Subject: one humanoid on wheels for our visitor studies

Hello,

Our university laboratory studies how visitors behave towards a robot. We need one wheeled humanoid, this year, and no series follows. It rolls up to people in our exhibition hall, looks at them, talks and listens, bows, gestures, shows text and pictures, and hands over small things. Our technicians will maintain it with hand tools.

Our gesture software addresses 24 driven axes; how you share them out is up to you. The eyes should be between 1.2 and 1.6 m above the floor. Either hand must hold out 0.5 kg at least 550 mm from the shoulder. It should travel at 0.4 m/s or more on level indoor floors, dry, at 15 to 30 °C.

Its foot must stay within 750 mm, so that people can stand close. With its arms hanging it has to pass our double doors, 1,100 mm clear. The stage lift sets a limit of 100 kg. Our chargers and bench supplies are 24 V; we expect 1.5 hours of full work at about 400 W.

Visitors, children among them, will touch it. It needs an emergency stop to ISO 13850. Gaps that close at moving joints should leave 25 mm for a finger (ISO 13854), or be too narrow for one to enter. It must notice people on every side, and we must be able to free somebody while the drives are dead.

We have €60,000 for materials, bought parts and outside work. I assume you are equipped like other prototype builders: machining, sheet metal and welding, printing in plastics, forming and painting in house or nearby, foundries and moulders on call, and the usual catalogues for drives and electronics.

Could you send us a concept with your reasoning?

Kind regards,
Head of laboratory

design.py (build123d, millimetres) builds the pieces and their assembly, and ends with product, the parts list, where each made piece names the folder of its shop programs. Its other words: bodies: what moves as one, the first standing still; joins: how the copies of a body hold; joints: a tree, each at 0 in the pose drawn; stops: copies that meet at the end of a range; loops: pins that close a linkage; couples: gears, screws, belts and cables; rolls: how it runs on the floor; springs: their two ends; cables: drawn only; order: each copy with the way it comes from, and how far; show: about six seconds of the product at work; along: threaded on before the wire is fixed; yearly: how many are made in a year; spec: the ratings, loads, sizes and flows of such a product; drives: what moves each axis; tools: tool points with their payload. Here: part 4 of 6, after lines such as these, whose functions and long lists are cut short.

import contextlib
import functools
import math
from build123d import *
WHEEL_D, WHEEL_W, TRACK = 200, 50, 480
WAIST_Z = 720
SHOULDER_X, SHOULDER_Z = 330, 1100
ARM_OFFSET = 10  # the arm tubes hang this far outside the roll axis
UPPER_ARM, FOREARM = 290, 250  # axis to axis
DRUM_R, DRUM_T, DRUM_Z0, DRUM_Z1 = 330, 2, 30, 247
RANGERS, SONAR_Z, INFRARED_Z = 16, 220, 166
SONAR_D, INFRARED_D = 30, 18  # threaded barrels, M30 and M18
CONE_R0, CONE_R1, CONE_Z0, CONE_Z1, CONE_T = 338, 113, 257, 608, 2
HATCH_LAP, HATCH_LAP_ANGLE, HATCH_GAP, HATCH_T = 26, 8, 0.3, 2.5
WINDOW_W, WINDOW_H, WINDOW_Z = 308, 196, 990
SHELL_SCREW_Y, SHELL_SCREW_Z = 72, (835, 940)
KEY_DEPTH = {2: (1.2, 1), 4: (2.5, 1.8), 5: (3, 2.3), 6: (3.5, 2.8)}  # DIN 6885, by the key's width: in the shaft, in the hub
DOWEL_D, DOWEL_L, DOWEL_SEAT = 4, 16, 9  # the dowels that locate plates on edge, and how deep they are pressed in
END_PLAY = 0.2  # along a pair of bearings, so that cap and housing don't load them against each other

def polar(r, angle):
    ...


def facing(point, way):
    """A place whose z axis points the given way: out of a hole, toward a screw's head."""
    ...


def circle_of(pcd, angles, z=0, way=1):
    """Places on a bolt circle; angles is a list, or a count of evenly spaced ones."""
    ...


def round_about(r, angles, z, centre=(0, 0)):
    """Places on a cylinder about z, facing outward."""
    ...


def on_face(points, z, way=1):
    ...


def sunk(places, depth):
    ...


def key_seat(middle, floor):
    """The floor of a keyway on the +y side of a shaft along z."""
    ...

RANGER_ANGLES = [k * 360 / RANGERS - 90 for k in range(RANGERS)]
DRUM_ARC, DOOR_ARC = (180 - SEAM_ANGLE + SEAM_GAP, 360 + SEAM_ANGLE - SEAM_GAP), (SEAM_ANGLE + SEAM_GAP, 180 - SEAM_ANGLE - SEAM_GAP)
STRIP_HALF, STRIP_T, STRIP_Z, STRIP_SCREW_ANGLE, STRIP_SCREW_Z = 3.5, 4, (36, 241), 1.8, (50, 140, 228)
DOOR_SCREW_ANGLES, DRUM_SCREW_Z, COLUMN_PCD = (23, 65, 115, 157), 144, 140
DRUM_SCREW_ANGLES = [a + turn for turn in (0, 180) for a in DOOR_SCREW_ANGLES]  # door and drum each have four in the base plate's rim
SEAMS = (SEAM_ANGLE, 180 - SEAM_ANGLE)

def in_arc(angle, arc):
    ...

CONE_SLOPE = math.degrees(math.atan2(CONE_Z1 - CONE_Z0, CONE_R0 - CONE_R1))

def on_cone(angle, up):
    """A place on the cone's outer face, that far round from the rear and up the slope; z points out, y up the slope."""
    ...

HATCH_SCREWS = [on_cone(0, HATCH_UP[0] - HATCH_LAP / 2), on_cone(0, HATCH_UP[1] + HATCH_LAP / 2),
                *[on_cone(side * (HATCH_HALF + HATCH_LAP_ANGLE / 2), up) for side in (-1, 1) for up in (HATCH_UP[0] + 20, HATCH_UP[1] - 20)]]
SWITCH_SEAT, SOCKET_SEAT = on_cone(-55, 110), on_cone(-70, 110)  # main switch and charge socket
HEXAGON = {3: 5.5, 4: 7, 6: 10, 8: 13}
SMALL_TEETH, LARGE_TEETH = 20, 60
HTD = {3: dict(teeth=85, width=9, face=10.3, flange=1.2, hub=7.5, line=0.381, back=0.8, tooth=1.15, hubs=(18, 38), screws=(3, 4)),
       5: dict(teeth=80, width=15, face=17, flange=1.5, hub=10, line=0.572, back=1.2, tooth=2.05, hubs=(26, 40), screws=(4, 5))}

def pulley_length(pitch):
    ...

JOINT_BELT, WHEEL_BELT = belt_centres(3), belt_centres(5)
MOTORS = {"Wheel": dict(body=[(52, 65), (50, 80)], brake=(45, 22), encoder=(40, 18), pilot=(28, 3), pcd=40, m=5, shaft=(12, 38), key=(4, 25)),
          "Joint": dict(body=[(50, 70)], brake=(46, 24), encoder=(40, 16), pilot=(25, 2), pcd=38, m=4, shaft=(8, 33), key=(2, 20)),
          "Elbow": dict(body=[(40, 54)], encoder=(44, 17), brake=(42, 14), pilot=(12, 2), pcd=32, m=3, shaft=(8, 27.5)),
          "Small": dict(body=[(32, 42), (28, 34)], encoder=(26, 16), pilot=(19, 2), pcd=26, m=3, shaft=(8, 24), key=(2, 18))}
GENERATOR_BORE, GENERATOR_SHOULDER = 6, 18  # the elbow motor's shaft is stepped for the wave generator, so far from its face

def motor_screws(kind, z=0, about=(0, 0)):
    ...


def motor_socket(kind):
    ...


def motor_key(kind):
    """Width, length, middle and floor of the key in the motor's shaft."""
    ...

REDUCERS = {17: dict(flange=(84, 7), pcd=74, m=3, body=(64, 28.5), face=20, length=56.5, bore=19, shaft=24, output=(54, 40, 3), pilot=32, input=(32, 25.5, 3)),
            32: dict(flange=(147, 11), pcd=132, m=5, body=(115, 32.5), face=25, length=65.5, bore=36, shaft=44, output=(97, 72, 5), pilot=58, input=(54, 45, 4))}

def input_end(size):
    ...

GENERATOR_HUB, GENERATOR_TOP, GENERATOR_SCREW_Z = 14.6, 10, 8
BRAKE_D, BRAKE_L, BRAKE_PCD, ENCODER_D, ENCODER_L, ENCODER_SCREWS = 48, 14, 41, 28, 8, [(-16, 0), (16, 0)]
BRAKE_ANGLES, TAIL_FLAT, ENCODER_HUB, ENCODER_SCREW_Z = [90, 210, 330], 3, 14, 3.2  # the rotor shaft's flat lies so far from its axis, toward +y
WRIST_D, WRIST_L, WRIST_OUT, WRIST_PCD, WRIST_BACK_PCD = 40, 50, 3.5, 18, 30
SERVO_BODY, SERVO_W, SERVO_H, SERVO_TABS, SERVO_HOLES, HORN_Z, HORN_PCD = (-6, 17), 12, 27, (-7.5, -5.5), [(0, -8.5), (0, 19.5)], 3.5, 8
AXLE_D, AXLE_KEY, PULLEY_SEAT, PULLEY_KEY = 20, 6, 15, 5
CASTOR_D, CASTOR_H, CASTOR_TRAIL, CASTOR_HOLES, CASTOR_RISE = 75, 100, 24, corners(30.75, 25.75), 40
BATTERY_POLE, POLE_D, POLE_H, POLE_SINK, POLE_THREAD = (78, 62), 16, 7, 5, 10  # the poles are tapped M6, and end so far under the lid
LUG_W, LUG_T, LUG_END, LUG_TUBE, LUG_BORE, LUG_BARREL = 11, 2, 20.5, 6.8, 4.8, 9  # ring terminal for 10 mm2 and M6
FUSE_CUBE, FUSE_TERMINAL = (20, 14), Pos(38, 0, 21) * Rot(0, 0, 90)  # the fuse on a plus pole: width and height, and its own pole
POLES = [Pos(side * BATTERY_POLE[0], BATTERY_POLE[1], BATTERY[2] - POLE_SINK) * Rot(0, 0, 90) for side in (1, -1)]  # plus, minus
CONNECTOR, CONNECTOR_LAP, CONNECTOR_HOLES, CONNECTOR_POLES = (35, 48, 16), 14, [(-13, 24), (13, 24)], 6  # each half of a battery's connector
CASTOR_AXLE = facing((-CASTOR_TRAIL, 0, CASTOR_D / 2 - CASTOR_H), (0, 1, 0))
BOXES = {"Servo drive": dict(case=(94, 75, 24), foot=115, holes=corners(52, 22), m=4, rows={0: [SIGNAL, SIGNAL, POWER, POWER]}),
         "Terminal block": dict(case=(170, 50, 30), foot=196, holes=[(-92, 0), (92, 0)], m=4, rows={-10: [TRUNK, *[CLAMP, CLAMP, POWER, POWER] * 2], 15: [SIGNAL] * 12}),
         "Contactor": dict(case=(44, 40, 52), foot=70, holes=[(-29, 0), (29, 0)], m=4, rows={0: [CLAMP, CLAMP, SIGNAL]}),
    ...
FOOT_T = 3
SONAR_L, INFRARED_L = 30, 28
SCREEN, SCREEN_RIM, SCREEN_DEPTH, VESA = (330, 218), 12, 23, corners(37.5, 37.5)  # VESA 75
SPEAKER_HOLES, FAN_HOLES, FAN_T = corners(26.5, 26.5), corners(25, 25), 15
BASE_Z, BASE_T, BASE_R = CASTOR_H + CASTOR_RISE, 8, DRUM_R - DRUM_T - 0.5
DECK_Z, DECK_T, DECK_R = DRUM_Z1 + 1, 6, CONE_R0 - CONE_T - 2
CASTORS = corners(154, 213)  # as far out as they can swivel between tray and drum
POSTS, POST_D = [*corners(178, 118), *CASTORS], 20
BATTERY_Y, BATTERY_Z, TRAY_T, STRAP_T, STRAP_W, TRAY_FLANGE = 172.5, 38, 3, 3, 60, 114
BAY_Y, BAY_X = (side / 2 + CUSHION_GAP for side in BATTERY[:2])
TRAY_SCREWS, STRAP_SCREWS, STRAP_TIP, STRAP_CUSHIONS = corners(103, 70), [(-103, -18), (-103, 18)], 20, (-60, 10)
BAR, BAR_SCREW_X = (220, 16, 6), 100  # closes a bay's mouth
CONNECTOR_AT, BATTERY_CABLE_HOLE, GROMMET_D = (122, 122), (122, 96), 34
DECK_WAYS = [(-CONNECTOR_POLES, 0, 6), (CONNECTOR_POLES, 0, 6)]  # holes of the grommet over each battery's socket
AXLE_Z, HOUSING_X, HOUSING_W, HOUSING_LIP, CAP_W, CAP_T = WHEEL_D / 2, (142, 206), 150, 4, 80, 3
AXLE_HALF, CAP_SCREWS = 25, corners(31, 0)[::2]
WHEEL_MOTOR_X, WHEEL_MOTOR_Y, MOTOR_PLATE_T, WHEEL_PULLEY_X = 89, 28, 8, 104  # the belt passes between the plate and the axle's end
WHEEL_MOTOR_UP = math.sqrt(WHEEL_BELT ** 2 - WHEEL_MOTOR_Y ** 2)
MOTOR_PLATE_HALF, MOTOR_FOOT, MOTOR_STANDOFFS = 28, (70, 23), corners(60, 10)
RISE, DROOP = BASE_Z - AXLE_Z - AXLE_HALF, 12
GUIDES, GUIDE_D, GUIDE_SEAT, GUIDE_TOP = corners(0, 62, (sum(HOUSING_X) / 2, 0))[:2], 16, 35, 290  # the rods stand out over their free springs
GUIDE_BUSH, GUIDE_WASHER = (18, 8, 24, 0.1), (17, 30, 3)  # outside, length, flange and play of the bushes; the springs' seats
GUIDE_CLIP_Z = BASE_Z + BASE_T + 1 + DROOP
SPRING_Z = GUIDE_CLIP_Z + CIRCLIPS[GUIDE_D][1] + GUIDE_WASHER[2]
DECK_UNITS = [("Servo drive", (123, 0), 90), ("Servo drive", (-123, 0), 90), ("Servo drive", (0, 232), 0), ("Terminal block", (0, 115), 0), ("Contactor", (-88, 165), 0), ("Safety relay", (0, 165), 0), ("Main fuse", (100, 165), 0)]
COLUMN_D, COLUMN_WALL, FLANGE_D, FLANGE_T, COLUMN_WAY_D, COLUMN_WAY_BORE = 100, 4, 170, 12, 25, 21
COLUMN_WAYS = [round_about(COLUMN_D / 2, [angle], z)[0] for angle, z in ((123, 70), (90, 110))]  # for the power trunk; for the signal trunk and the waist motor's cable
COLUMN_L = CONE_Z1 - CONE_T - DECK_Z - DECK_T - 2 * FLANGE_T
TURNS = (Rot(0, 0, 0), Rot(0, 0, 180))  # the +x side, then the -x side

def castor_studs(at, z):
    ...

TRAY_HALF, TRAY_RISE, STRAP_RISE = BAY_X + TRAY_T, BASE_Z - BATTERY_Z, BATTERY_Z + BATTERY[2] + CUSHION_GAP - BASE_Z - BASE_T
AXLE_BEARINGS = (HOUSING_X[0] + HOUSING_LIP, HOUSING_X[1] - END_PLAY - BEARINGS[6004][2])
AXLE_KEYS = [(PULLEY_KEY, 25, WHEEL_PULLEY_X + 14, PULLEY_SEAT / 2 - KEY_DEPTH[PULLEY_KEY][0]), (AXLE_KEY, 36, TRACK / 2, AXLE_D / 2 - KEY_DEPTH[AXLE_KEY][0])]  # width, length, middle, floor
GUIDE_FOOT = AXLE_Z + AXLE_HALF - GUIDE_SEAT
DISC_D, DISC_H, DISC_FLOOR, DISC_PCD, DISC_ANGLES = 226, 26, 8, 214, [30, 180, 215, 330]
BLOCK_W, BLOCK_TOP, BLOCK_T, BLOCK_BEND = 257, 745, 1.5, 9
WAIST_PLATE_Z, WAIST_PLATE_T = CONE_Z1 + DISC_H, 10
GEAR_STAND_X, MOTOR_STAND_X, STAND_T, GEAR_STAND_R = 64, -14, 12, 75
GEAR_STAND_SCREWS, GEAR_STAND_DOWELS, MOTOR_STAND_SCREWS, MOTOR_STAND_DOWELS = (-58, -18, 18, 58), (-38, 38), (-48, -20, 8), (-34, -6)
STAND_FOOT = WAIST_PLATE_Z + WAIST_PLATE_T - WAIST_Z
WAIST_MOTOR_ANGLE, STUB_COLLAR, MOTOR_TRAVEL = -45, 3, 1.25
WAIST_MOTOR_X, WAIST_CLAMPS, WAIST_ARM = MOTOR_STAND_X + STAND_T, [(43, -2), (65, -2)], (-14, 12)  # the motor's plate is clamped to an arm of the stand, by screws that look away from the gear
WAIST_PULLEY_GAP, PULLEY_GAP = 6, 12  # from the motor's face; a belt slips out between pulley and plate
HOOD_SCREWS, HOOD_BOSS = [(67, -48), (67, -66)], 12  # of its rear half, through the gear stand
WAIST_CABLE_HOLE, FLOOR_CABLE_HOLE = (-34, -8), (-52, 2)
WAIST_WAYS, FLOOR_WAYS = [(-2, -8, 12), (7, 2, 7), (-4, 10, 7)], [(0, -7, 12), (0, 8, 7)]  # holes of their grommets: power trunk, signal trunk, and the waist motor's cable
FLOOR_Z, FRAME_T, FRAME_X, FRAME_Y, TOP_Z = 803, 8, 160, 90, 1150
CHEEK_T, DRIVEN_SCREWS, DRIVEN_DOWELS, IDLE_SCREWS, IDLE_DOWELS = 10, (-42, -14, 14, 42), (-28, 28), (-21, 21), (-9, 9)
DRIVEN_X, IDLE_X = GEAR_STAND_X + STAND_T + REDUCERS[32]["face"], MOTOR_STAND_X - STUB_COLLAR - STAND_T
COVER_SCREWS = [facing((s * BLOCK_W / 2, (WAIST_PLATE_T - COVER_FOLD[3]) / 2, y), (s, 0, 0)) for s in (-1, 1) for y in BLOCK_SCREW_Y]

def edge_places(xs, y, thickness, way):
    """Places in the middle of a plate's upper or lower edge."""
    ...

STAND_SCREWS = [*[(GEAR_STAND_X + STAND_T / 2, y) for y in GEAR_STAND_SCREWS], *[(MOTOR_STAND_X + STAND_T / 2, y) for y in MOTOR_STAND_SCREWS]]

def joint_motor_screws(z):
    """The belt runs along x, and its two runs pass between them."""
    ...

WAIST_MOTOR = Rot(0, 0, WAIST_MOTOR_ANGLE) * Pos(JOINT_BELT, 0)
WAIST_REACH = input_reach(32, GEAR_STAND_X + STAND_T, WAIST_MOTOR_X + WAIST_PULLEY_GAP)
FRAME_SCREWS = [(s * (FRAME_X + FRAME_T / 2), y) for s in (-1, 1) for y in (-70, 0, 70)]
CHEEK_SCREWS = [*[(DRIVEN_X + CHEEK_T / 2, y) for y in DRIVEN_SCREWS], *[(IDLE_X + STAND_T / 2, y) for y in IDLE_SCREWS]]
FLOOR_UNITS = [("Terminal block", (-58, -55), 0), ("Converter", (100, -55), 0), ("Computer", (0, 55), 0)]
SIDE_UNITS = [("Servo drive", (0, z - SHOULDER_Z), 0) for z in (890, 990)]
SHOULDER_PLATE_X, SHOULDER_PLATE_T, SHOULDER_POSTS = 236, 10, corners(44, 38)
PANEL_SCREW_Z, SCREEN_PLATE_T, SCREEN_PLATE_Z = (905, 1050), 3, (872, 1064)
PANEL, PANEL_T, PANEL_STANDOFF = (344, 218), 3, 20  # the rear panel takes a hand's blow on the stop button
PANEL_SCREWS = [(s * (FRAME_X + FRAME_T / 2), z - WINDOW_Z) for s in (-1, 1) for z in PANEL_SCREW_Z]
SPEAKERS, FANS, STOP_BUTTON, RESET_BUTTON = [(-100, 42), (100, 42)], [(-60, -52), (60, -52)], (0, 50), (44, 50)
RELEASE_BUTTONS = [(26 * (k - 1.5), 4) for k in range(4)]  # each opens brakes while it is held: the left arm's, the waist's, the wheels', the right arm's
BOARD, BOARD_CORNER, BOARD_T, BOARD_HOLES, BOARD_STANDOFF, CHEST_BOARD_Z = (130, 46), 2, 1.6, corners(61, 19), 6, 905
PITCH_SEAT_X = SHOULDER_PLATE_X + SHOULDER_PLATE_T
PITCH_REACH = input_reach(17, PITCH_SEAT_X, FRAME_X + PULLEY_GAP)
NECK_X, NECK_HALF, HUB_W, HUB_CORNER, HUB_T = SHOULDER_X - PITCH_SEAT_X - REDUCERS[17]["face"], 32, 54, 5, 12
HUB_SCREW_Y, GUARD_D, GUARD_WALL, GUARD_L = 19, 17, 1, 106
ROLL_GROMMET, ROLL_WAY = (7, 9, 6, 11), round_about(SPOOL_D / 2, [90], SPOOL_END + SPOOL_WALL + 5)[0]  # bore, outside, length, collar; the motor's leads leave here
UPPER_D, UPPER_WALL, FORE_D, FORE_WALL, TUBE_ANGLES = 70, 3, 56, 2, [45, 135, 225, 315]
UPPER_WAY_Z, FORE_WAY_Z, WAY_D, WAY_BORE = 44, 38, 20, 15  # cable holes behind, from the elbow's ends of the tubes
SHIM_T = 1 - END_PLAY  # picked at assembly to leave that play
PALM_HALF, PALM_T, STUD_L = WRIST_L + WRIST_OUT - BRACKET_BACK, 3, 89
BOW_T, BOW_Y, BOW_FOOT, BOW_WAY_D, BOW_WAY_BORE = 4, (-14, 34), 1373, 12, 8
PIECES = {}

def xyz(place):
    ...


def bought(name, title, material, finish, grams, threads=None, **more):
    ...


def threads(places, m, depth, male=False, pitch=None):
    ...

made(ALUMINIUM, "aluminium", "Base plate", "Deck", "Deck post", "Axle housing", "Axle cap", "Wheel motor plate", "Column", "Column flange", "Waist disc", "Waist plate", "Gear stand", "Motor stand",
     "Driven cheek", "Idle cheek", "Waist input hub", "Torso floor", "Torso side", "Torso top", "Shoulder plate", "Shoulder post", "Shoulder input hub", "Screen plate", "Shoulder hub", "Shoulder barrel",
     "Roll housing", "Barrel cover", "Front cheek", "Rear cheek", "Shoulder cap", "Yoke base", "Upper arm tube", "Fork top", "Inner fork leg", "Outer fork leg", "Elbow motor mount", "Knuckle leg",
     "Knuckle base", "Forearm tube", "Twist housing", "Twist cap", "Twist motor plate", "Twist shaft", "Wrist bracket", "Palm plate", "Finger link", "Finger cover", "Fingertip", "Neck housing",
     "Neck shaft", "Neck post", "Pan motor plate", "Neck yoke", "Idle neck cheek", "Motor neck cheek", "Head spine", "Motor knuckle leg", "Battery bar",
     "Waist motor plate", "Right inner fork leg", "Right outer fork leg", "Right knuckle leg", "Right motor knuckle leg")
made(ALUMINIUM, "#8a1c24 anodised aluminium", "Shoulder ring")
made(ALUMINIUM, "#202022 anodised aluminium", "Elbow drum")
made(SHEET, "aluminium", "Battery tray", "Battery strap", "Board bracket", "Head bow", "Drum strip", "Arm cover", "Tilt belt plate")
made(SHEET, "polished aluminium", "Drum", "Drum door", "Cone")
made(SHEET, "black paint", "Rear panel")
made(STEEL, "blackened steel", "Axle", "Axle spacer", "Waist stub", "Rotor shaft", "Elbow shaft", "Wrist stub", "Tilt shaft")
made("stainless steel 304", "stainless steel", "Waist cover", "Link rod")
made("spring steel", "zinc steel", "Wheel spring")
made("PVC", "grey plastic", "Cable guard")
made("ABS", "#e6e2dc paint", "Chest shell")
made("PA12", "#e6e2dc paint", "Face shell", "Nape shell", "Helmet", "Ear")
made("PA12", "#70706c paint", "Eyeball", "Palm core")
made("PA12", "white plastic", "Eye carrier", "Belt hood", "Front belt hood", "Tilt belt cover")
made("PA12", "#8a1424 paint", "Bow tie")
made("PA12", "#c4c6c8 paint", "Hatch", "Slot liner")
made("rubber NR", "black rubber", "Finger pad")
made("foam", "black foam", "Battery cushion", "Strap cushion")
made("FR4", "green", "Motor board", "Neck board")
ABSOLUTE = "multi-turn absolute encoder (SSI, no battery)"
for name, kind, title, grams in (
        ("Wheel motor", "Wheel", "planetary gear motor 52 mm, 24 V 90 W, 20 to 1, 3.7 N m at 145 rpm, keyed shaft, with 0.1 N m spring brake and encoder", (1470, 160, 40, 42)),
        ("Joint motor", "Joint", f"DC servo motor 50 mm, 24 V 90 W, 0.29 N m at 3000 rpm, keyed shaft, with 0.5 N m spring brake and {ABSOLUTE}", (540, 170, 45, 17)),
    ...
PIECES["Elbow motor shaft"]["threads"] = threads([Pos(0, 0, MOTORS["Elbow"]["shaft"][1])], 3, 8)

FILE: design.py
for size, title, grams in ((17, "strain wave reducer, hollow unit 17, 100 to 1, 24 N m, bore 19", (680, 200, 120)), (32, "strain wave reducer, hollow unit 32, 160 to 1, 137 N m, bore 36", (3060, 900, 400))):
    (_, out_pcd, out_m), (_, in_pcd, in_m) = REDUCERS[size]["output"], REDUCERS[size]["input"]
    bought(f"Reducer {size} housing", title, "alloy steel", "grey steel", grams[0])
    bought(f"Reducer {size} output", title, "bearing steel", "bright steel", grams[1], threads(circle_of(out_pcd, 12, REDUCERS[size]["face"]), out_m, 1.5 * out_m))
    bought(f"Reducer {size} input", title, "alloy steel", "bright steel", grams[2], threads(circle_of(in_pcd, 6, input_end(size), -1), in_m, 1.5 * in_m))

CUP_SET = "strain wave reducer, high-torque cup component set 14, 100 to 1, 10 N m"
bought("Circular spline", CUP_SET, "ductile iron", "grey steel", 45)
bought("Flexspline", CUP_SET, "alloy steel", "bright steel", 18)
bought("Wave generator", CUP_SET, "bearing steel", "bright steel", 27, threads(round_about(GENERATOR_HUB / 2, [90], GENERATOR_SCREW_Z), 3, (GENERATOR_HUB - GENERATOR_BORE) / 2))
ROLL_MOTOR = "frameless torque motor 60 x 10 wound for 24 V, bore 33, 0.5 N m at 9 A, three leads of 1.3 mm2"
bought("Roll stator", ROLL_MOTOR, "laminated silicon steel", "steel", 68)
bought("Roll winding", ROLL_MOTOR, "copper, potted", "copper", 35)
bought("Roll rotor", ROLL_MOTOR, "steel ring with neodymium magnets", "nickel", 54)
BRAKE, ENCODER = "spring-applied brake 0.4 N m, 24 V 6 W, D-bore 8, 48 x 14", f"kit {ABSOLUTE}, 28 mm, 5 V, bore 8"
bought("Roll brake", BRAKE, "steel", "zinc steel", 115, threads(on_face(ENCODER_SCREWS, BRAKE_L), 2, 5))
bought("Roll brake disc", BRAKE, "steel", "dark grey", 12)
bought("Roll encoder", ENCODER, "PBT", "black plastic", 9)
bought("Roll encoder disc", ENCODER, "aluminium", "aluminium", 3, threads(round_about(ENCODER_HUB / 2, [270], ENCODER_SCREW_Z), 3, ENCODER_HUB / 2 - 4))
WRIST_DRIVE = "rotary servo actuator 40 mm, 24 V 10 W, 100 to 1, 3 N m at 20 rpm, with absolute encoder (SSI) on the output"
bought("Wrist actuator", WRIST_DRIVE, "aluminium", "black paint", 150, threads(circle_of(WRIST_BACK_PCD, TUBE_ANGLES, 0, -1), 3, 6))
bought("Wrist actuator output", WRIST_DRIVE, "steel", "bright steel", 30, threads(circle_of(WRIST_PCD, 4, WRIST_L + WRIST_OUT), 3, 6))
for name, rating in (("Finger", "0.5 N m at 15 rpm"), ("Thumb", "1.2 N m at 6 rpm")):
    title = f"worm gear motor 14 mm, 24 V 2 W, {rating}, cross-drilled shaft 5, with potentiometer on the output"
    bought(f"{name} motor", title, "steel", "grey steel", 36)
    bought(f"{name} motor shaft", title, "steel", "bright steel", 3)
SERVO = "hobby servo micro 20 g, metal gears, 5 V, 0.5 N m at stall"
bought("Eye servo", SERVO, "ABS", "black plastic", 18)
bought("Eye servo horn", SERVO, "aluminium", "aluminium", 2, threads(circle_of(HORN_PCD, 2, HORN_Z), 2, 3))
WHEEL, CASTOR = "drive wheel 200 x 50, solid rubber on aluminium, bore 20 with keyway, 150 kg", "swivel castor 75 x 25, polyurethane tread, 100 high, plate 77 x 67, 75 kg"
bought("Wheel rim", WHEEL, "aluminium", "aluminium", 800)
bought("Tyre", WHEEL, "rubber", "black rubber", 620)
bought("Castor plate", CASTOR, "zinc steel", "zinc steel", 153)
bought("Castor fork", CASTOR, "zinc steel", "zinc steel", 194)
bought("Castor wheel", CASTOR, "polyurethane", "grey", 87)
bought("Guide rod", f"linear shaft 16 h6, {GUIDE_TOP - GUIDE_FOOT:g} long, hardened and ground, one end tapped M8, with circlip groove", "hardened shaft steel", "bright steel", 306,
       threads([facing((0, 0, GUIDE_FOOT), (0, 0, -1))], 8, 20))
bought("Guide bush", "flanged plain bush 16 x 18 x 9, flange 24, plastic", "filled PA6", "dark grey plastic", 1)
bought("Spring seat", "washer ISO7089 M16, 17 x 30 x 3, zinc steel", "zinc steel", "zinc steel", 11)
bought("Wheel belt", "timing belt round-tooth 5 mm, 15 wide, endless, 400 long, 80 teeth", "rubber", "black rubber", 22, flexible=True)
bought("Joint belt", "timing belt round-tooth 3 mm, 9 wide, endless, 255 long, 85 teeth", "rubber", "black rubber", 5, flexible=True)
bought("Battery", "sealed lead battery 12 V 40 Ah, 197 x 165 x 170, M6 poles", "ABS and lead", "dark grey plastic", 13000, threads(POLES, 6, POLE_THREAD))
bought("Pole fuse", "battery terminal fuse 50 A 58 V, breaking 2000 A, on its insulated M6 holder", "copper and PA6", "black plastic", 45, threads([FUSE_TERMINAL], 6, POLE_THREAD))
bought("Ring terminal", "bare ring terminal 10 mm2, M6", "copper, tinned", "tin", 3.6)
bought("Pole boot", "insulating boot for an M6 battery pole with ring terminal", "rubber", "black rubber", 5, flexible=True)
BATTERY_CONNECTOR = "keyed two-pole battery connector 50 A, shrouded contacts"
bought("Battery socket", BATTERY_CONNECTOR, "PC", "red plastic", 30)
bought("Battery plug", BATTERY_CONNECTOR, "PC", "red plastic", 30)
bought("Servo drive", "servo drive for DC and brushless motors, 24 V 10 A, 20 A peak, separate logic supply, CAN, SSI input, brake output with 24 V release input", "aluminium", "blue paint", 260)
bought("Terminal block", "fused distribution block with two 24 V rails of 40 A, common minus and signal bus, four 63 A clamps, one 40 A, four 25 A and twelve 10 A sockets, with CAN hub", "PA6", "grey plastic", 300)
bought("Contactor", "DC contactor 24 V 50 A, with screw clamps, coil plug and mirror contact", "PA6", "black plastic", 190)
bought("Safety relay", "safety relay 24 V, two channels, monitored manual reset, with inhibit input", "PA6", "yellow plastic", 130)
bought("Main fuse", "battery fuse box with minus bar and four 63 A clamps, 40 A main fuse, 10 A charge fuse and 2 A fuse for the brakes' release", "PA6", "black plastic", 110)
bought("Converter", "DC converter 24 V to 12 V 8 A and 5 V 6 A", "aluminium", "aluminium", 280)
bought("Computer", "industrial computer 12 V 45 W with frame grabbers, sound and CAN", "aluminium", "dark grey paint", 1900)
bought("Sonar", "ultrasonic ranger M30, 24 V, 0.2 to 3 m, bus", "PBT", "#b4b4b0 plastic", 40, threads([Pos()], SONAR_D, SONAR_L, True, 1.5))
bought("Sonar nut", "panel nut M30 x 1.5", "PA6", "black plastic", 4, threads([Pos(0, 0, 5)], SONAR_D, 5, False, 1.5))
bought("Infrared ranger", "infrared ranger M18, 24 V, 0.1 to 0.8 m, bus", "PBT", "black plastic", 15, threads([Pos()], INFRARED_D, INFRARED_L, True, 1))
bought("Infrared ranger nut", "panel nut M18 x 1", "PA6", "black plastic", 2, threads([Pos(0, 0, 4)], INFRARED_D, 4, False, 1))
bought("Main switch", "battery switch 24 V 100 A, M22", "PA6", "red plastic", 90, threads([Pos()], 22, 14, True, 1.5))
bought("Stop button", "emergency stop button 22 mm, two normally closed contacts, 24 V 3 A", "PA6", "red plastic", 45, threads([Pos()], 22, 14, True, 1.5))
bought("Reset button", "push button 22 mm, one normally open contact, 24 V 3 A", "PA6", "blue plastic", 30, threads([Pos()], 22, 14, True, 1.5))
bought("Release button", "push button 16 mm, one normally open contact, 24 V 3 A", "stainless steel 304", "stainless steel", 16, threads([Pos()], 16, 15, True, 1))
bought("Release button nut", "panel nut M16 x 1", "brass", "nickel", 2.4, threads([Pos(0, 0, 3)], 16, 3, False, 1))
bought("Switch nut", "panel nut M22 x 1.5", "PA6", "black plastic", 3, threads([Pos(0, 0, 5)], 22, 5, False, 1.5))
bought("Charge socket", "circular socket M19, three sunk female contacts (plus, minus, drive inhibit), 28 V 10 A", "brass", "nickel", 25, threads([Pos()], 19, 12, True, 1))
bought("Socket nut", "panel nut M19 x 1", "brass", "nickel", 5, threads([Pos(0, 0, 4)], 19, 4, False, 1))
LCD = "open-frame colour LCD 14 inch, 12 V 15 W, VESA 75"
bought("Screen", LCD, "steel", "black paint", 1100, threads(on_face(VESA, 0, -1), 4, 8))
bought("Screen glass", LCD, "glass", "#14141a plastic", 280)
bought("Loudspeaker", "loudspeaker 66 mm, 8 ohm 5 W", "steel", "black paint", 130)
bought("Fan", "fan 60 x 15, 12 V 1.5 W", "PBT", "black plastic", 32)
bought("Camera", "colour CCD board camera 12 V 1.5 W, with lens", "aluminium", "black plastic", 28)
bought("Microphone", "electret microphone 18 mm with stem, 5 V", "ABS", "black plastic", 9)
bought("Force sensor", "force sensing resistor 20 x 18, 0.2 to 20 N", "PET", "black plastic", 0.3)
bought("Circlip", "shaft circlip DIN 471 20 x 1.2, groove 19 x 1.3", "spring steel", "blackened spring steel", 1.3, flexible=True)
bought("Guide circlip", "shaft circlip DIN 471 16 x 1, groove 15.2 x 1.1", "spring steel", "blackened spring steel", 0.7, flexible=True)
for name, hole, way, wall in (("Column", COLUMN_WAY_D, COLUMN_WAY_BORE, COLUMN_WALL), ("Upper arm", WAY_D, WAY_BORE, UPPER_WALL), ("Forearm", WAY_D, WAY_BORE, FORE_WALL), ("Head", BOW_WAY_D, BOW_WAY_BORE, BOW_T)):
    bought(f"{name} grommet", f"rubber grommet for a {hole} mm hole, {hole} x {way}, {wall} mm panel", "rubber", "black rubber", hole / 10, flexible=True)
for name, wall, ways in (("Deck", DECK_T, DECK_WAYS), ("Waist", WAIST_PLATE_T, WAIST_WAYS), ("Floor", FRAME_T, FLOOR_WAYS)):
    bought(f"{name} grommet", f"slit strain relief grommet for a {GROMMET_D} mm hole, {wall} mm panel, gripping {len(ways)} cables", "rubber", "black rubber", wall + 4, flexible=True)
bought("Roll grommet", "rubber sleeve grommet with collar, bore {}, for a {} mm hole, {} long".format(*ROLL_GROMMET), "rubber", "black rubber", 0.3, flexible=True)
bought("Short cable tie", "cable tie 2.5 x 100, nylon, 80 N", "PA66", "white plastic", 0.3, flexible=True)
bought("Long cable tie", "cable tie 2.5 x 160, nylon, 80 N", "PA66", "white plastic", 0.5, flexible=True)
bought("Rivet nut", "blind rivet nut M4, flat head, sheet 0.5-3, steel", "zinc steel", "zinc steel", 1.4, threads([Pos(0, 0, -5.5)], 4, 4.5))
bought("Palm stud", f"threaded rod DIN 976 M3, cut to {STUD_L}", "zinc steel", "zinc steel", 3.7, threads([Pos()], 3, STUD_L, True))
PIECES["Insert"] = {"bought": "INSERT M4x6"}
bought("Shim", f"shim ring 20 x 28 x {SHIM_T:g}, steel, DIN 988", "steel", "bright steel", 1.9)
bought("Large washer", "large or penny washer ISO7093 M8, 24 x 2, zinc steel", "zinc steel", "zinc steel", 6)
bought("Small washer", "large or penny washer ISO7093 M3, 9 x 0.8, zinc steel", "zinc steel", "zinc steel", 0.35)
bought("Input pulley 17", "timing pulley HTD 3M, 60 teeth, 9 mm belt, bore 19, hub 32, six holes for M3", "aluminium 6061", "aluminium", 83)
bought("Input pulley 32", "timing pulley HTD 3M, 60 teeth, 9 mm belt, bore 19, hub 32, six holes for M4", "aluminium 6061", "aluminium", 83)
bought("Wrist bush", "flanged plain bush 10 x 12 x 7, flange 18, plastic", "filled PA6", "dark grey plastic", 0.6)
bought("Finger bush", "sintered bronze bush 4 x 7 x 12", "sintered bronze", "bronze", 2)

# ---------------------------------------------------------------- Assembly: each step places copies, gives them to a body and joins them
PLACES, SOCKETS, BODIES, STEPS = {}, {}, {"chassis": []}, [[]]
JOINS, JOINTS, STOPS, SPRINGS, COUPLES, LOOPS, DRIVES, TOOLS, ROLLING = [], [], [], [], [], [], [], [], []
ABOVE, BELOW, FRONT, REAR = (0, 0, 1), (0, 0, -1), (0, -1, 0), (0, 1, 0)
SIDES = (("left", 1, TURNS[0]), ("right", -1, TURNS[1]))
FLIP = Rot(0, 180, 0)


def across(x, y, z):
    """A place whose z axis points to +x, with y up and x to the rear."""
    return Plane((x, y, z), x_dir=(0, 1, 0), z_dir=(1, 0, 0)).location


def forward(x, y, z):
    """A place whose z axis points to the front, with y up."""
    return Plane((x, y, z), x_dir=(1, 0, 0), z_dir=FRONT).location


def along(place, way=1):
    """A way in the robot's frame: with or against the place's z axis, or given in the place's own axes."""
    return xyz((place * Pos(way if isinstance(way, tuple) else (0, 0, way))).position - place.position)


def at(frame, places):
    return [frame * p for p in places]


def copy_of(name, place, body):
    PLACES.setdefault(name, []).append(place)
    BODIES.setdefault(body, []).append(f"{name}-{len(PLACES[name])}")
    return BODIES[body][-1]


def step(copies, way, travel):
    """The way is a direction, or, without a travel, several straight moves from the place outward."""
    STEPS[-1].append({"put": copies, **({} if not STEPS[-1] else {"from": list(way), "travel": travel} if travel else {"path": way})})
    return copies


def put(name, place, body, way=1, travel=150):
    """The piece comes from the +z side of its own place (1), from the -z side (-1), or from a way in the robot's frame."""
    return step([copy_of(name, place, body)], along(place, way) if isinstance(way, int) else way, travel)[0]


def put_all(name, places, body, way=1, travel=60):
    ways = {}
    for place in places:
        ways.setdefault(tuple(along(place, way)), []).append(copy_of(name, place, body))
    return [copy for direction, copies in ways.items() for copy in step(copies, direction, travel)]


def unit(place, parts, way=1, travel=150):
    """The parts of one bought unit in one step, as (name, body) or (name, body, place in the unit)."""
    return step([copy_of(name, place * inside[0] if inside else place, body) for name, body, *inside in parts], along(place, way) if isinstance(way, int) else way, travel)


@contextlib.contextmanager
def aside(name, way, travel=200):
    """What is put inside is built on the bench, and then fitted as one."""
    STEPS.append([])
    yield
    steps = STEPS.pop()
    STEPS[-1].append({"group": name, "steps": steps})
    STEPS[-1].append({"put": [f"@{name}"], **({"from": list(way), "travel": travel} if any("put" in s for s in STEPS[-1]) else {})})


def join(how, first, *others):
    JOINS.extend([first, other, how] for other in others)


def hinge(name, on, moves, place, limits=None, way=1, **more):
    JOINTS.append({"name": name, "type": "hinge", "on": on, "moves": moves, "at": xyz(place), "axis": along(place, way), **({"range": list(limits)} if limits else {}), **more})


def stop(joint, value, *between):
    STOPS.append({"joint": joint, "at": value, "between": list(between)})


def drive(joint, by, rated, peak, speed, brake=False):
    DRIVES.append({"joint": joint, "by": list(by), "rated": rated, "peak": peak, "speed": speed, "brake": brake})


STANDARDS = {"Cap screw": "ISO4762 M", "Button screw": "ISO7380 M", "Sunk screw": "ISO10642 M", "Set screw": "ISO4026 M", "Tapping screw": "TAPPING "}


def screws(m, length, places, body, kind="Cap screw"):
    """Screws in tapped metal go in with medium thread locker, which is left out"""
    name = f"{kind} {'' if kind == 'Tapping screw' else 'M'}{m}x{length}"
    PIECES[name] = {"bought": f"{STANDARDS[kind]}{m}x{length}"}
    return put_all(name, places, body, travel=length + 10)


def set_screw(m, length, place, body):
    """The place is where its tip bears."""
    return screws(m, length, [place * Pos(0, 0, length)], body, "Set screw")


def nuts(m, places, body):
    PIECES[f"Lock nut M{m}"] = {"bought": f"ISO10511 M{m}"}
    return put_all(f"Lock nut M{m}", places, body, travel=12)


def spring_pin(d, length, place, body):
    bought(f"Spring pin {d}x{length}", f"slotted spring pin ISO 8752 {d} x {length}, heavy duty", "spring steel", "oiled spring steel", round(0.0037 * d * d * length, 1))
    return put(f"Spring pin {d}x{length}", place, body, travel=length + 10)


def in_place(name, place, body, how):
    copy = copy_of(name, place, body)
    STEPS[-1].append({"put": [copy], "in_place": how})
    return copy


def dowel(d, length, place, body, way=1):
    PIECES[f"Dowel {d}x{length}"] = {"bought": f"ISO2338 {d}x{length}"}
    return put(f"Dowel {d}x{length}", place, body, way, length + 10)


def with_dowels(name, place, holes, body):
    """A plate with the dowels that locate it pressed into its edge."""
    plate = put(name, place, body)
    join("press", plate, *[dowel(DOWEL_D, DOWEL_L, hole, body) for hole in sunk(at(place, holes), DOWEL_SEAT)])
    return plate


def key(place, width, length, middle, floor, body):
    """The place is the shaft's."""
    bought(f"Key {width}x{length}", f"parallel key DIN6885 A {width} x {width} x {length}, steel C45", "steel C45", "bright steel", round(width * width * length * 0.0075, 1))
    return put(f"Key {width}x{length}", place * key_seat(middle, floor).location, body, travel=12)


def standoffs(m, length, stud, places, body):
    name = f"Standoff M{m}x{length}"
    bought(name, f"male-female hexagon standoff M{m} x {length} + {stud}, {HEXAGON[m]} across flats, brass", "brass", "brass", round(HEXAGON[m] ** 2 * length * 0.0073, 1),
           [*threads([Pos()], m, stud, True), *threads([Pos(0, 0, length)], m, min(2 * m, length - 2))])
    put_all(name, places, body, travel=stud + 10)
    return sunk(places, -length)


def bearing(number, place, inner_body, outer_body, way=1):
    names = [f"Bearing {number} {ring} ring" for ring in ("inner", "outer")]
    for name, share in zip(names, (0.3, 0.7)):
        if number == 6806:
            bought(name, "thin section bearing 30 x 42 x 7, radial, 2.9 kN", "bearing steel", "bright steel", round(26 * share, 1))
        else:
            PIECES[name] = {"bought": f"BEARING {number}"}
    return unit(place, zip(names, (inner_body, outer_body)), way, 100)


def motor(name, place, body, rotor, clock=0, way=-1, travel=150):
    """It is clocked on its four screws so that its socket faces its cable."""
    parts, kind = [name + part for part in ("", " brake", " encoder") if name + part in PIECES], name.split()[0] if name.split()[0] in MOTORS else "Small"
    copies = unit(place, [*[(part, body, Rot(0, 0, clock)) for part in parts], (f"{name} shaft", rotor)], way, travel)
    SOCKETS[rotor] = place * Rot(0, 0, clock) * motor_socket(kind)
    if "key" in MOTORS[kind]:
        key(place, *motor_key(kind), rotor)
    return copies[0], copies[-1]


def reducer(size, place, body, output, input_body):
    return unit(place, [(f"Reducer {size} housing", body), (f"Reducer {size} output", output), (f"Reducer {size} input", input_body)])


def pulley(pitch, teeth, d, width, place, body, way=1):
    """It goes on over a key of that width, on which its set screw bears."""
    size, large = HTD[pitch], teeth == LARGE_TEETH
    name, hub, m = f"Pulley {pitch}M {teeth} bore {d}", size["hubs"][large] / 2, size["screws"][large]
    bought(name, f"timing pulley HTD {pitch}M, {teeth} teeth, {size['width']} mm belt, bore {d}, keyway {width}, one set screw", "aluminium 6061", "aluminium", round(0.003 * pitch ** 2 * teeth ** 2 * pulley_length(pitch) / 22),
           threads(round_about(hub, [90], size["hub"] / 2), m, hub - d / 2 - KEY_DEPTH[width][1]))
    copy, tip = put(name, place, body, way, 40), d / 2 + width - KEY_DEPTH[width][0]
    set_screw(m, max(n for n in (4, 5, 6, 8, 10) if n <= hub - tip + 0.2), place * round_about(tip, [90], size["hub"] / 2)[0], body)
    return copy


def motor_pulley(pitch, kind, place, body, way=1):
    return pulley(pitch, SMALL_TEETH, MOTORS[kind]["shaft"][0], MOTORS[kind]["key"][0], place, body, way)


def belt(pitch, place, angle, body, joints, pulleys):
    """The place is the large pulley's; joints and pulleys name the small one's first."""
    size = HTD[pitch]
    place = place * Pos(0, 0, size["hub"] + size["flange"] + size["face"] / 2) * Rot(0, 0, angle)
    copy = in_place("Wheel belt" if pitch == 5 else "Joint belt", place, body, "wound")  # endless: it is slipped over the pulleys' free ends, and tightened by pushing the motor away
    COUPLES.append({"follows": joints[0], "drive": joints[1], "between": list(pulleys), "belt": copy})


def geared(rotor, joint, ratio, between):
    COUPLES.append({"follows": rotor, "drive": joint, "ratio": ratio, "between": list(between), "unit": True})


def boxes(units, frame, body):
    for name, (x, y), turn in units:
        place = frame * Pos(x, y) * Rot(0, 0, turn)
        put(name, place, body)
        screws(4, 8, at(place, on_face(BOXES[name]["holes"], FOOT_T)), body)


def board(name, place, body):
    """The place lies on the plate, under the board's middle."""
    tops = standoffs(3, BOARD_STANDOFF, 3, at(place, on_face(BOARD_HOLES, 0)), body)
    put(name, place * Pos(0, 0, BOARD_STANDOFF), body, travel=30)
    screws(3, 5, sunk(tops, -BOARD_T), body)


# ---------------------------------------------------------------- Chassis
def fit_castor(k, spot):
    place, fork, wheel = Pos(*spot, CASTOR_H) * Rot(0, 0, -90), f"castor fork {k}", f"castor wheel {k}"
    standoffs(8, CASTOR_RISE, BASE_T, [p * FLIP for p in castor_studs(spot, BASE_Z)], "chassis")
    parts = unit(place, [("Castor plate", "chassis"), ("Castor fork", fork), ("Castor wheel", wheel, CASTOR_AXLE)], -1)
    screws(8, 12, at(place, on_face(CASTOR_HOLES, -2.5, -1)), "chassis")
    hinge(f"castor {k} swivel", "chassis", fork, place)
    hinge(wheel, fork, wheel, place * CASTOR_AXLE)
    ROLLING.append([wheel, parts[2]])


def fit_suspension(side, turn, plate, housing):
    """The rods come down through the base plate into the axle's housing, and the springs are threaded on them."""
    carrier, joint = f"{side} carrier", f"{side} suspension"
    for k, spot in enumerate(at(turn, on_face(GUIDES, 0)), 1):
        bush = put("Guide bush", spot * Pos(0, 0, BASE_Z + BASE_T), "chassis", travel=20)
        join("press", plate, bush)
        with aside(f"{side} guide {k}", ABOVE):
            guide, clip = put("Guide rod", spot, carrier), put("Guide circlip", spot * Pos(0, 0, GUIDE_CLIP_Z), carrier)
            join("snap", guide, clip)
        screws(8, 30, [spot * facing((0, 0, AXLE_Z - AXLE_HALF), BELOW)], carrier)
        put("Spring seat", spot * Pos(0, 0, SPRING_Z - GUIDE_WASHER[2]), carrier)
        spring = put("Wheel spring", spot * Pos(0, 0, SPRING_Z), carrier)
        SPRINGS.append({"copy": spring, "from": [carrier, xyz(spot * Pos(0, 0, SPRING_Z))], "to": ["chassis", xyz(spot * Pos(0, 0, DECK_Z))]})
    JOINTS.append({"name": joint, "type": "slide", "on": "chassis", "moves": carrier, "at": xyz(turn * Pos(GUIDES[0][0], 0, AXLE_Z)), "axis": list(ABOVE), "range": [-DROOP, RISE], "holds_by": "load"})
    stop(joint, -DROOP, clip, bush)
    stop(joint, RISE, housing, plate)


def fit_wheel(side, sign, turn, plate):
    frame, carrier, wheel, rotor = turn * across(0, 0, AXLE_Z), f"{side} carrier", f"{side} wheel", f"{side} wheel rotor"
    face = frame * Pos(WHEEL_MOTOR_Y, WHEEL_MOTOR_UP, WHEEL_MOTOR_X)
    with aside(f"{side} wheel unit", BELOW, 250):
        housing = put("Axle housing", frame, carrier)
        with aside(f"{side} axle", along(frame)):
            axle = put("Axle", frame, wheel)
            join("press", axle, *[bearing(6004, frame * Pos(0, 0, z), wheel, carrier, way)[0] for z, way in zip(AXLE_BEARINGS, (-1, 1))])
        put("Axle cap", frame * Pos(0, 0, HOUSING_X[1]), carrier)
        screws(5, 12, at(frame, on_face(CAP_SCREWS, HOUSING_X[1] + CAP_T)), carrier)
        put("Axle spacer", frame * Pos(0, 0, HOUSING_X[1] - END_PLAY), wheel)
        for size in AXLE_KEYS:
            key(frame, *size, wheel)
        _, tyre = unit(frame * Pos(0, 0, TRACK / 2), [("Wheel rim", wheel), ("Tyre", wheel)])
        put("Large washer", frame * Pos(0, 0, (TRACK + WHEEL_W) / 2), wheel)
        screws(8, 16, [frame * Pos(0, 0, (TRACK + WHEEL_W) / 2 + 2)], wheel)
        large = pulley(5, LARGE_TEETH, PULLEY_SEAT, PULLEY_KEY, frame * Pos(0, 0, WHEEL_PULLEY_X), wheel, -1)
        ends = standoffs(6, HOUSING_X[0] - WHEEL_MOTOR_X - MOTOR_PLATE_T, 10, at(frame, on_face(MOTOR_STANDOFFS, HOUSING_X[0], -1)), carrier)
        put("Wheel motor plate", frame * Pos(0, 0, WHEEL_MOTOR_X), carrier, -1)
        screws(6, 16, sunk(ends[1::2], -MOTOR_PLATE_T), carrier)  # left slack, with the plate at the foot of its slots
    fit_suspension(side, turn, plate, housing)
    by = motor("Wheel motor", face, carrier, rotor, 90, [[-sign * 45, 0, 0], [0, 0, 150]], None)
    screws(5, 16, at(face, motor_screws("Wheel", MOTOR_PLATE_T)), carrier)
    small = motor_pulley(5, "Wheel", face * Pos(0, 0, WHEEL_PULLEY_X - WHEEL_MOTOR_X), rotor)
    belt(5, frame * Pos(0, 0, WHEEL_PULLEY_X), math.degrees(math.atan2(WHEEL_MOTOR_UP, WHEEL_MOTOR_Y)), carrier, (rotor, wheel), (small, large))
    screws(6, 16, sunk(ends[::2], -MOTOR_PLATE_T), carrier)  # all four are tightened from below, with the belt pulled taut
    hinge(wheel, carrier, wheel, frame * Pos(0, 0, TRACK / 2), way=sign)
    hinge(rotor, carrier, rotor, face, way=sign)
    drive(wheel, by, 10, 25, 290, True)
    ROLLING.insert(0, [wheel, tyre])


def fit_rangers(arc):
    """Each nut bears on the curved wall with its flats' ends."""
    angles = [angle for angle in RANGER_ANGLES if in_arc(angle, arc)]
    for name, across_flats, z in (("Sonar", 36, SONAR_Z), ("Infrared ranger", 24, INFRARED_Z)):
        put_all(name, round_about(DRUM_R, angles, z), "chassis")
        put_all(f"{name} nut", [p * FLIP for p in round_about(math.sqrt((DRUM_R - DRUM_T) ** 2 - (across_flats / 2) ** 2), angles, z)], "chassis")


def fit_in_cone(name, nut, across_flats, seat):
    curve = math.hypot(seat.position.X, seat.position.Y) / math.sin(math.radians(CONE_SLOPE)) - CONE_T
    put(name, seat, "chassis", travel=60)
    put(nut, seat * Pos(0, 0, math.sqrt(curve ** 2 - (across_flats / 2) ** 2) - curve - CONE_T) * Rot(0, 0, 90) * FLIP, "chassis", travel=60)


def bay_edge(turn, angle):
    """On a battery bay's edge, facing the battery; angle 0 is the mouth."""
    return turn * Pos(0, BATTERY_Y) * Rot(0, 0, angle) * forward(0, BAY_X if angle % 180 else BAY_Y, BASE_Z + BASE_T / 2)


def fit_chassis():
    plate = put("Base plate", Pos(0, 0, BASE_Z), "chassis")
    put_all("Deck post", on_face(POSTS, BASE_Z + BASE_T), "chassis")
    screws(8, 20, on_face(POSTS, BASE_Z, -1), "chassis")
    for side, sign, turn in SIDES:
        fit_wheel(side, sign, turn, plate)
    for k, spot in enumerate(CASTORS, 1):
        fit_castor(k, spot)
    for k, turn in enumerate(TURNS, 1):
        bay, socket = turn * Pos(0, BATTERY_Y), turn * Pos(*CONNECTOR_AT, BASE_Z + BASE_T)
        put("Battery tray", bay * Pos(0, 0, BATTERY_Z - TRAY_T), "chassis", BELOW)
        screws(6, 10, at(bay, on_face(TRAY_SCREWS, BASE_Z - TRAY_T, -1)), "chassis")
        join("glue", plate, *[put("Battery cushion", bay_edge(turn, angle), "chassis", ABOVE) for angle in (90, 180, 270)])
        with aside(f"battery strap {k}", ABOVE):
            strap = put("Battery strap", bay * Pos(0, 0, BASE_Z + BASE_T), "chassis")
            join("glue", strap, *put_all("Strap cushion", [bay * Pos(x, 0) * Rot(0, 0, 90) * facing((0, 0, BASE_Z + BASE_T + STRAP_RISE), BELOW) for x in STRAP_CUSHIONS], "chassis"))
        screws(6, 10, at(bay, on_face(STRAP_SCREWS, BASE_Z + BASE_T + STRAP_T)), "chassis")
        unit(socket, [("Battery socket", "chassis"), ("Battery plug", "chassis")])
        screws(3, 22, at(socket, on_face(CONNECTOR_HOLES, CONNECTOR[2])), "chassis")
    top = DECK_Z + DECK_T
    with aside("power deck", ABOVE):
        deck = put("Deck", Pos(0, 0, DECK_Z), "chassis")
        join("snap", deck, *put_all("Deck grommet", [turn * Pos(*BATTERY_CABLE_HOLE, top) for turn in TURNS], "chassis", travel=20))
        boxes(DECK_UNITS, Pos(0, 0, top), "chassis")
        with aside("column weldment", ABOVE):
            column = put("Column", Pos(0, 0, top + FLANGE_T), "chassis")
            join("weld", column, put("Column flange", Pos(0, 0, top), "chassis", -1), put("Column flange", Pos(0, 0, top + FLANGE_T + COLUMN_L), "chassis"))
        screws(8, 16, circle_of(COLUMN_PCD, 6, DECK_Z, -1), "chassis")
        join("snap", column, *put_all("Column grommet", at(Pos(0, 0, top + FLANGE_T), COLUMN_WAYS), "chassis", travel=20))
    screws(8, 25, on_face(POSTS, top), "chassis")  # the rods find the deck's bare holes first; with the wheels hanging, its weight sinks it to 5 over the posts, and the screws reach 19
    join("press", deck, *put_all("Guide bush", [turn * p for turn in TURNS for p in on_face(GUIDES, top)], "chassis", travel=50))
    with aside("cone with rivet nuts", ABOVE, 400):
        join("crimp", put("Cone", Pos(), "chassis"), *put_all("Rivet nut", HATCH_SCREWS, "chassis", travel=20))  # set with the hand tool
        fit_in_cone("Main switch", "Switch nut", 28, SWITCH_SEAT)
        fit_in_cone("Charge socket", "Socket nut", 24, SOCKET_SEAT)
    put("Waist disc", Pos(0, 0, CONE_Z1), "chassis")
    screws(8, 20, circle_of(COLUMN_PCD, 6, CONE_Z1 + DISC_FLOOR), "chassis")


def seam_screws(way):
    """On the drum's side of both seams (-1), or on the door's (1)."""
    angles = [seam + way * side * STRIP_SCREW_ANGLE for seam, side in zip(SEAMS, (1, -1))]
    screws(4, 8, [p for z in STRIP_SCREW_Z for p in round_about(DRUM_R, angles, z)], "chassis", "Button screw")


def rim_screws(arc):
    screws(4, 10, round_about(DRUM_R, [a for a in DRUM_SCREW_ANGLES if in_arc(a, arc)], DRUM_SCREW_Z), "chassis", "Button screw")


def close_chassis():
    """Batteries, drum, door and hatch come last, and come off first, with the robot standing on the floor. A battery slides in with its fuse and leads bolted on and its poles covered, and is then plugged."""
    for k, turn in enumerate(TURNS, 1):
        outward, bar = along(turn, REAR), bay_edge(turn, 0) * FLIP
        with aside(f"battery {k} with fuse and boots", outward, 300):
            battery = turn * Pos(0, BATTERY_Y, BATTERY_Z) * Rot(0, 0, -90)
            put("Battery", battery, "chassis")
            plus, minus = at(battery, POLES)
            for name, pole in (("Pole fuse", plus), ("Ring terminal", plus * FUSE_TERMINAL), ("Ring terminal", minus)):
                put(name, pole, "chassis", travel=20)
                join("press", *screws(6, 10, [pole * Pos(0, 0, LUG_T)], "chassis"), put("Pole boot", pole, "chassis", travel=30))
        with aside(f"battery bar {k}", outward, 60):
            join("glue", put("Battery bar", bar, "chassis"), put("Battery cushion", bay_edge(turn, 0), "chassis"))
        screws(4, 16, at(bar, on_face([(s * BAR_SCREW_X, 0) for s in (-1, 1)], BAR[2])), "chassis")
    with aside("drum with rangers", FRONT, 450):
        put("Drum", Pos(), "chassis")
        fit_rangers(DRUM_ARC)
        for seam in SEAMS:
            put("Drum strip", Rot(0, 0, seam), "chassis", xyz((*polar(-1, seam), 0)), 40)
        seam_screws(-1)
    rim_screws(DRUM_ARC)
    with aside("door with rangers", REAR, 300):
        put("Drum door", Pos(), "chassis")
        fit_rangers(DOOR_ARC)
    rim_screws(DOOR_ARC)
    seam_screws(1)
    put("Hatch", Pos(), "chassis", along(on_cone(0, 0)))
    screws(4, 12, sunk(HATCH_SCREWS, -HATCH_T), "chassis", "Button screw")

# ---------------------------------------------------------------- Waist and torso
def belted_reducer(size, hub, seat, reach, screw, body, output, input_body):
    """A hollow unit with its input hub and large pulley goes into the plate whose face is the seat."""
    unit_size, end = REDUCERS[size], seat * Pos(0, 0, input_end(size))
    _, pcd, m = unit_size["input"]
    with aside(f"{input_body} unit", along(seat)):
        parts = reducer(size, seat, body, output, input_body)
        put(hub, end * FLIP, input_body)
        large = put(f"Input pulley {size}", end * FLIP * Pos(0, 0, reach - pulley_length(3)), input_body)
        screws(m, screw, at(end * FLIP, circle_of(pcd, 6, reach)), input_body)
    screws(unit_size["m"], 20 if size == 32 else 16, at(seat, circle_of(unit_size["pcd"], 6, unit_size["flange"][1])), body)
    return parts, large


def fit_waist():
    frame, top = across(0, 0, WAIST_Z), WAIST_PLATE_Z + WAIST_PLATE_T
    stand, seat = frame * Pos(0, 0, MOTOR_STAND_X), frame * Pos(0, 0, GEAR_STAND_X + STAND_T)
    slide, floor = frame * Pos(0, 0, WAIST_MOTOR_X), FLOOR_Z - WAIST_Z
    face, clamps = slide * WAIST_MOTOR, at(stand, on_face(WAIST_CLAMPS, 0, -1))
    with aside("waist stands", ABOVE):
        join("snap", put("Waist plate", Pos(0, 0, WAIST_PLATE_Z), "chassis"), put("Waist grommet", Pos(*WAIST_CABLE_HOLE, top), "chassis", travel=20))
        with aside("motor stand with dowels", ABOVE):
            with_dowels("Motor stand", stand, edge_places(MOTOR_STAND_DOWELS, STAND_FOOT, STAND_T, -1), "chassis")
        with aside("gear stand with dowels", ABOVE):
            with_dowels("Gear stand", frame * Pos(0, 0, GEAR_STAND_X), edge_places(GEAR_STAND_DOWELS, STAND_FOOT, STAND_T, -1), "chassis")
        screws(6, 20, on_face(STAND_SCREWS, WAIST_PLATE_Z, -1), "chassis", "Sunk screw")
    screws(6, 20, circle_of(DISC_PCD, DISC_ANGLES, top), "chassis")
    parts, large = belted_reducer(32, "Waist input hub", seat, WAIST_REACH, 30, "chassis", "torso", "waist input")
    with aside("waist motor unit", REAR):
        put("Waist motor plate", slide, "chassis")
        by = motor("Joint motor", face, "chassis", "waist rotor", -45)
        screws(4, 16, at(face, joint_motor_screws(MOTOR_PLATE_T)), "chassis", "Sunk screw")
        small = motor_pulley(3, "Joint", face * Pos(0, 0, WAIST_PULLEY_GAP + HTD[3]["hub"] + pulley_length(3)) * FLIP, "waist rotor", -1)  # its hub looks away from the motor
    belt(3, slide * Pos(0, 0, WAIST_PULLEY_GAP), WAIST_MOTOR_ANGLE, "chassis", ("waist rotor", "waist input"), (small, large))
    screws(5, 20, clamps, "chassis")  # tightened with the belt pulled taut; they stay in reach under the torso
    with aside("driven side", along(frame)):
        with_dowels("Driven cheek", frame * Pos(0, 0, DRIVEN_X), edge_places(DRIVEN_DOWELS, floor, CHEEK_T, 1), "torso")
    screws(5, 16, at(frame, circle_of(REDUCERS[32]["output"][1], 12, DRIVEN_X + CHEEK_T)), "torso")
    with aside("idle side", along(frame, -1)):
        with_dowels("Idle cheek", frame * Pos(0, 0, IDLE_X), edge_places(IDLE_DOWELS, floor, STAND_T, 1), "torso")
        with aside("waist stub with bearing", along(frame)):
            join("press", put("Waist stub", stand * FLIP, "chassis"), bearing(6004, frame * Pos(0, 0, IDLE_X), "chassis", "torso", -1)[0])
    put("Large washer", frame * Pos(0, 0, IDLE_X) * FLIP, "chassis")
    screws(8, 30, [frame * Pos(0, 0, IDLE_X - 2) * FLIP], "chassis")
    hinge("waist", "chassis", "torso", frame, (-5, 20))
    hinge("waist input", "chassis", "waist input", frame)
    hinge("waist rotor", "chassis", "waist rotor", face)
    geared("waist input", "waist", -160, (parts[2], parts[1]))
    drive("waist", by, 90, 200, 15, True)


def close_waist():
    """Hood and covers go on, and come off for the belt, with the torso in place."""
    frame = across(0, 0, WAIST_Z)
    for name, side, way in (("Belt hood", 1, REAR), ("Front belt hood", -1, FRONT)):
        seats = at(frame, on_face([(side * y, z) for y, z in HOOD_SCREWS], GEAR_STAND_X))
        with aside(f"{name.lower()} with inserts", way):
            join("press", put(name, frame, "chassis"), *put_all("Insert", seats, "chassis", travel=20))  # melted in
        screws(4, 20, sunk(seats, -STAND_T), "chassis")
    for turn in TURNS:
        place = turn * forward(0, 0, (WAIST_PLATE_Z + BLOCK_TOP) / 2)
        put("Waist cover", place, "chassis")
        screws(4, 8, at(place, COVER_SCREWS), "chassis", "Button screw")


def fit_torso_side(side, sign, turn):
    frame, shoulder, wave, rotor = turn * across(0, 0, SHOULDER_Z), f"{side} shoulder", f"{side} pitch input", f"{side} pitch rotor"
    plate, seat = frame * Pos(0, 0, FRAME_X), frame * Pos(0, 0, PITCH_SEAT_X)
    face, hub = plate * Pos(JOINT_BELT, 0), seat * Pos(0, 0, REDUCERS[17]["face"])
    with aside(f"{side} side frame", ABOVE, 400):
        put("Torso side", plate, "torso")
        boxes([(name, (-x, y), angle + 180 * (sign < 0)) for name, (x, y), angle in SIDE_UNITS], plate * FLIP, "torso")
        standoffs(4, SHELL_STANDOFF, FRAME_T, at(plate, on_face([(s * SHELL_SCREW_Y, z - SHOULDER_Z) for s in (-1, 1) for z in SHELL_SCREW_Z], FRAME_T)), "torso")
        put_all("Shoulder post", at(plate, on_face(SHOULDER_POSTS, FRAME_T)), "torso")
        screws(6, 20, at(plate, on_face(SHOULDER_POSTS, 0, -1)), "torso")
        by = motor("Joint motor", face, "torso", rotor, -45)
        small = motor_pulley(3, "Joint", face * Pos(0, 0, PULLEY_GAP), rotor)
        put("Shoulder plate", frame * Pos(0, 0, SHOULDER_PLATE_X), "torso")
        screws(6, 20, at(seat, on_face(SHOULDER_POSTS, 0)), "torso")
        parts, large = belted_reducer(17, "Shoulder input hub", seat, PITCH_REACH, 35, "torso", shoulder, wave)
        belt(3, plate * Pos(0, 0, PULLEY_GAP), 0, "torso", (rotor, wave), (small, large))
        screws(4, 16, at(face, joint_motor_screws(FRAME_T)), "torso")  # tightened with the belt pulled taut
        with aside(f"{side} hub with guard", along(frame)):
            join("glue", put("Shoulder hub", hub, shoulder), put("Cable guard", hub * Pos(0, 0, HUB_T - GUARD_L), shoulder, -1))
        screws(3, 10, at(hub, circle_of(REDUCERS[17]["output"][1], 12, 6)), shoulder)
    hinge(f"{side} shoulder pitch", "torso", shoulder, hub, (-30, 120), -sign)
    hinge(wave, "torso", wave, seat, way=-sign)
    hinge(rotor, "torso", rotor, face, way=-sign)
    geared(wave, f"{side} shoulder pitch", -100, (parts[2], parts[1]))
    drive(f"{side} shoulder pitch", by, 24, 54, 45, True)


SHELL_STANDOFF = 12
SCREEN_PLATE, REAR_PANEL = forward(0, -FRAME_Y, WINDOW_Z), TURNS[1] * forward(0, -FRAME_Y - PANEL_STANDOFF, WINDOW_Z)
CHEST_BOARD = SCREEN_PLATE * Pos(0, CHEST_BOARD_Z - WINDOW_Z) * FLIP


def fit_torso():
    join("snap", put("Torso floor", Pos(0, 0, FLOOR_Z), "torso"), put("Floor grommet", Pos(*FLOOR_CABLE_HOLE, FLOOR_Z + FRAME_T), "torso", travel=20))
    screws(6, 20, on_face(CHEEK_SCREWS, FLOOR_Z + FRAME_T), "torso", "Sunk screw")
    boxes(FLOOR_UNITS, Pos(0, 0, FLOOR_Z + FRAME_T), "torso")
    for side, sign, turn in SIDES:
        fit_torso_side(side, sign, turn)
    screws(5, 16, on_face(FRAME_SCREWS, FLOOR_Z, -1), "torso")
    with aside("screen carrier", FRONT):
        put("Screen plate", SCREEN_PLATE, "torso")
        board("Neck board", CHEST_BOARD, "torso")
    screws(4, 10, at(SCREEN_PLATE, on_face(PANEL_SCREWS, SCREEN_PLATE_T)), "torso")
    unit(SCREEN_PLATE * Pos(0, 0, SCREEN_PLATE_T), [("Screen", "torso"), ("Screen glass", "torso")])
    screws(4, 10, at(SCREEN_PLATE, on_face(VESA, 0, -1)), "torso")


def fit_rear_panel():
    standoffs(4, PANEL_STANDOFF, 8, at(REAR_PANEL, on_face(PANEL_SCREWS, -PANEL_STANDOFF)), "torso")
    with aside("rear panel unit", REAR):
        put("Rear panel", REAR_PANEL, "torso")
        for name, spots, holes, m, length, depth in (("Loudspeaker", SPEAKERS, SPEAKER_HOLES, 3, 10, 2), ("Fan", FANS, FAN_HOLES, 4, 25, FAN_T)):
            places = at(REAR_PANEL, on_face(spots, 0))
            put_all(name, places, "torso", -1)
            screws(m, length, [p * hole for p in places for hole in on_face(holes, PANEL_T)], "torso", "Button screw")
            nuts(m, [p * hole for p in places for hole in on_face(holes, -depth, -1)], "torso")
        for name, spot in (("Stop button", STOP_BUTTON), ("Reset button", RESET_BUTTON)):
            put(name, REAR_PANEL * Pos(*spot, PANEL_T), "torso")
            put("Switch nut", REAR_PANEL * Pos(*spot, 0) * FLIP, "torso")
        put_all("Release button", at(REAR_PANEL, on_face(RELEASE_BUTTONS, PANEL_T)), "torso")
        put_all("Release button nut", at(REAR_PANEL, on_face(RELEASE_BUTTONS, 0, -1)), "torso")
    screws(4, 8, at(REAR_PANEL, on_face(PANEL_SCREWS, PANEL_T)), "torso", "Button screw")


# ---------------------------------------------------------------- Arms
ARM_X, ELBOW_Z = SHOULDER_X + ARM_OFFSET, SHOULDER_Z - UPPER_ARM
WRIST_Z = ELBOW_Z - FOREARM


def tube_screws(d, place, body):
    screws(4, 8, at(place, round_about(d / 2, TUBE_ANGLES, 0)), body, "Button screw")
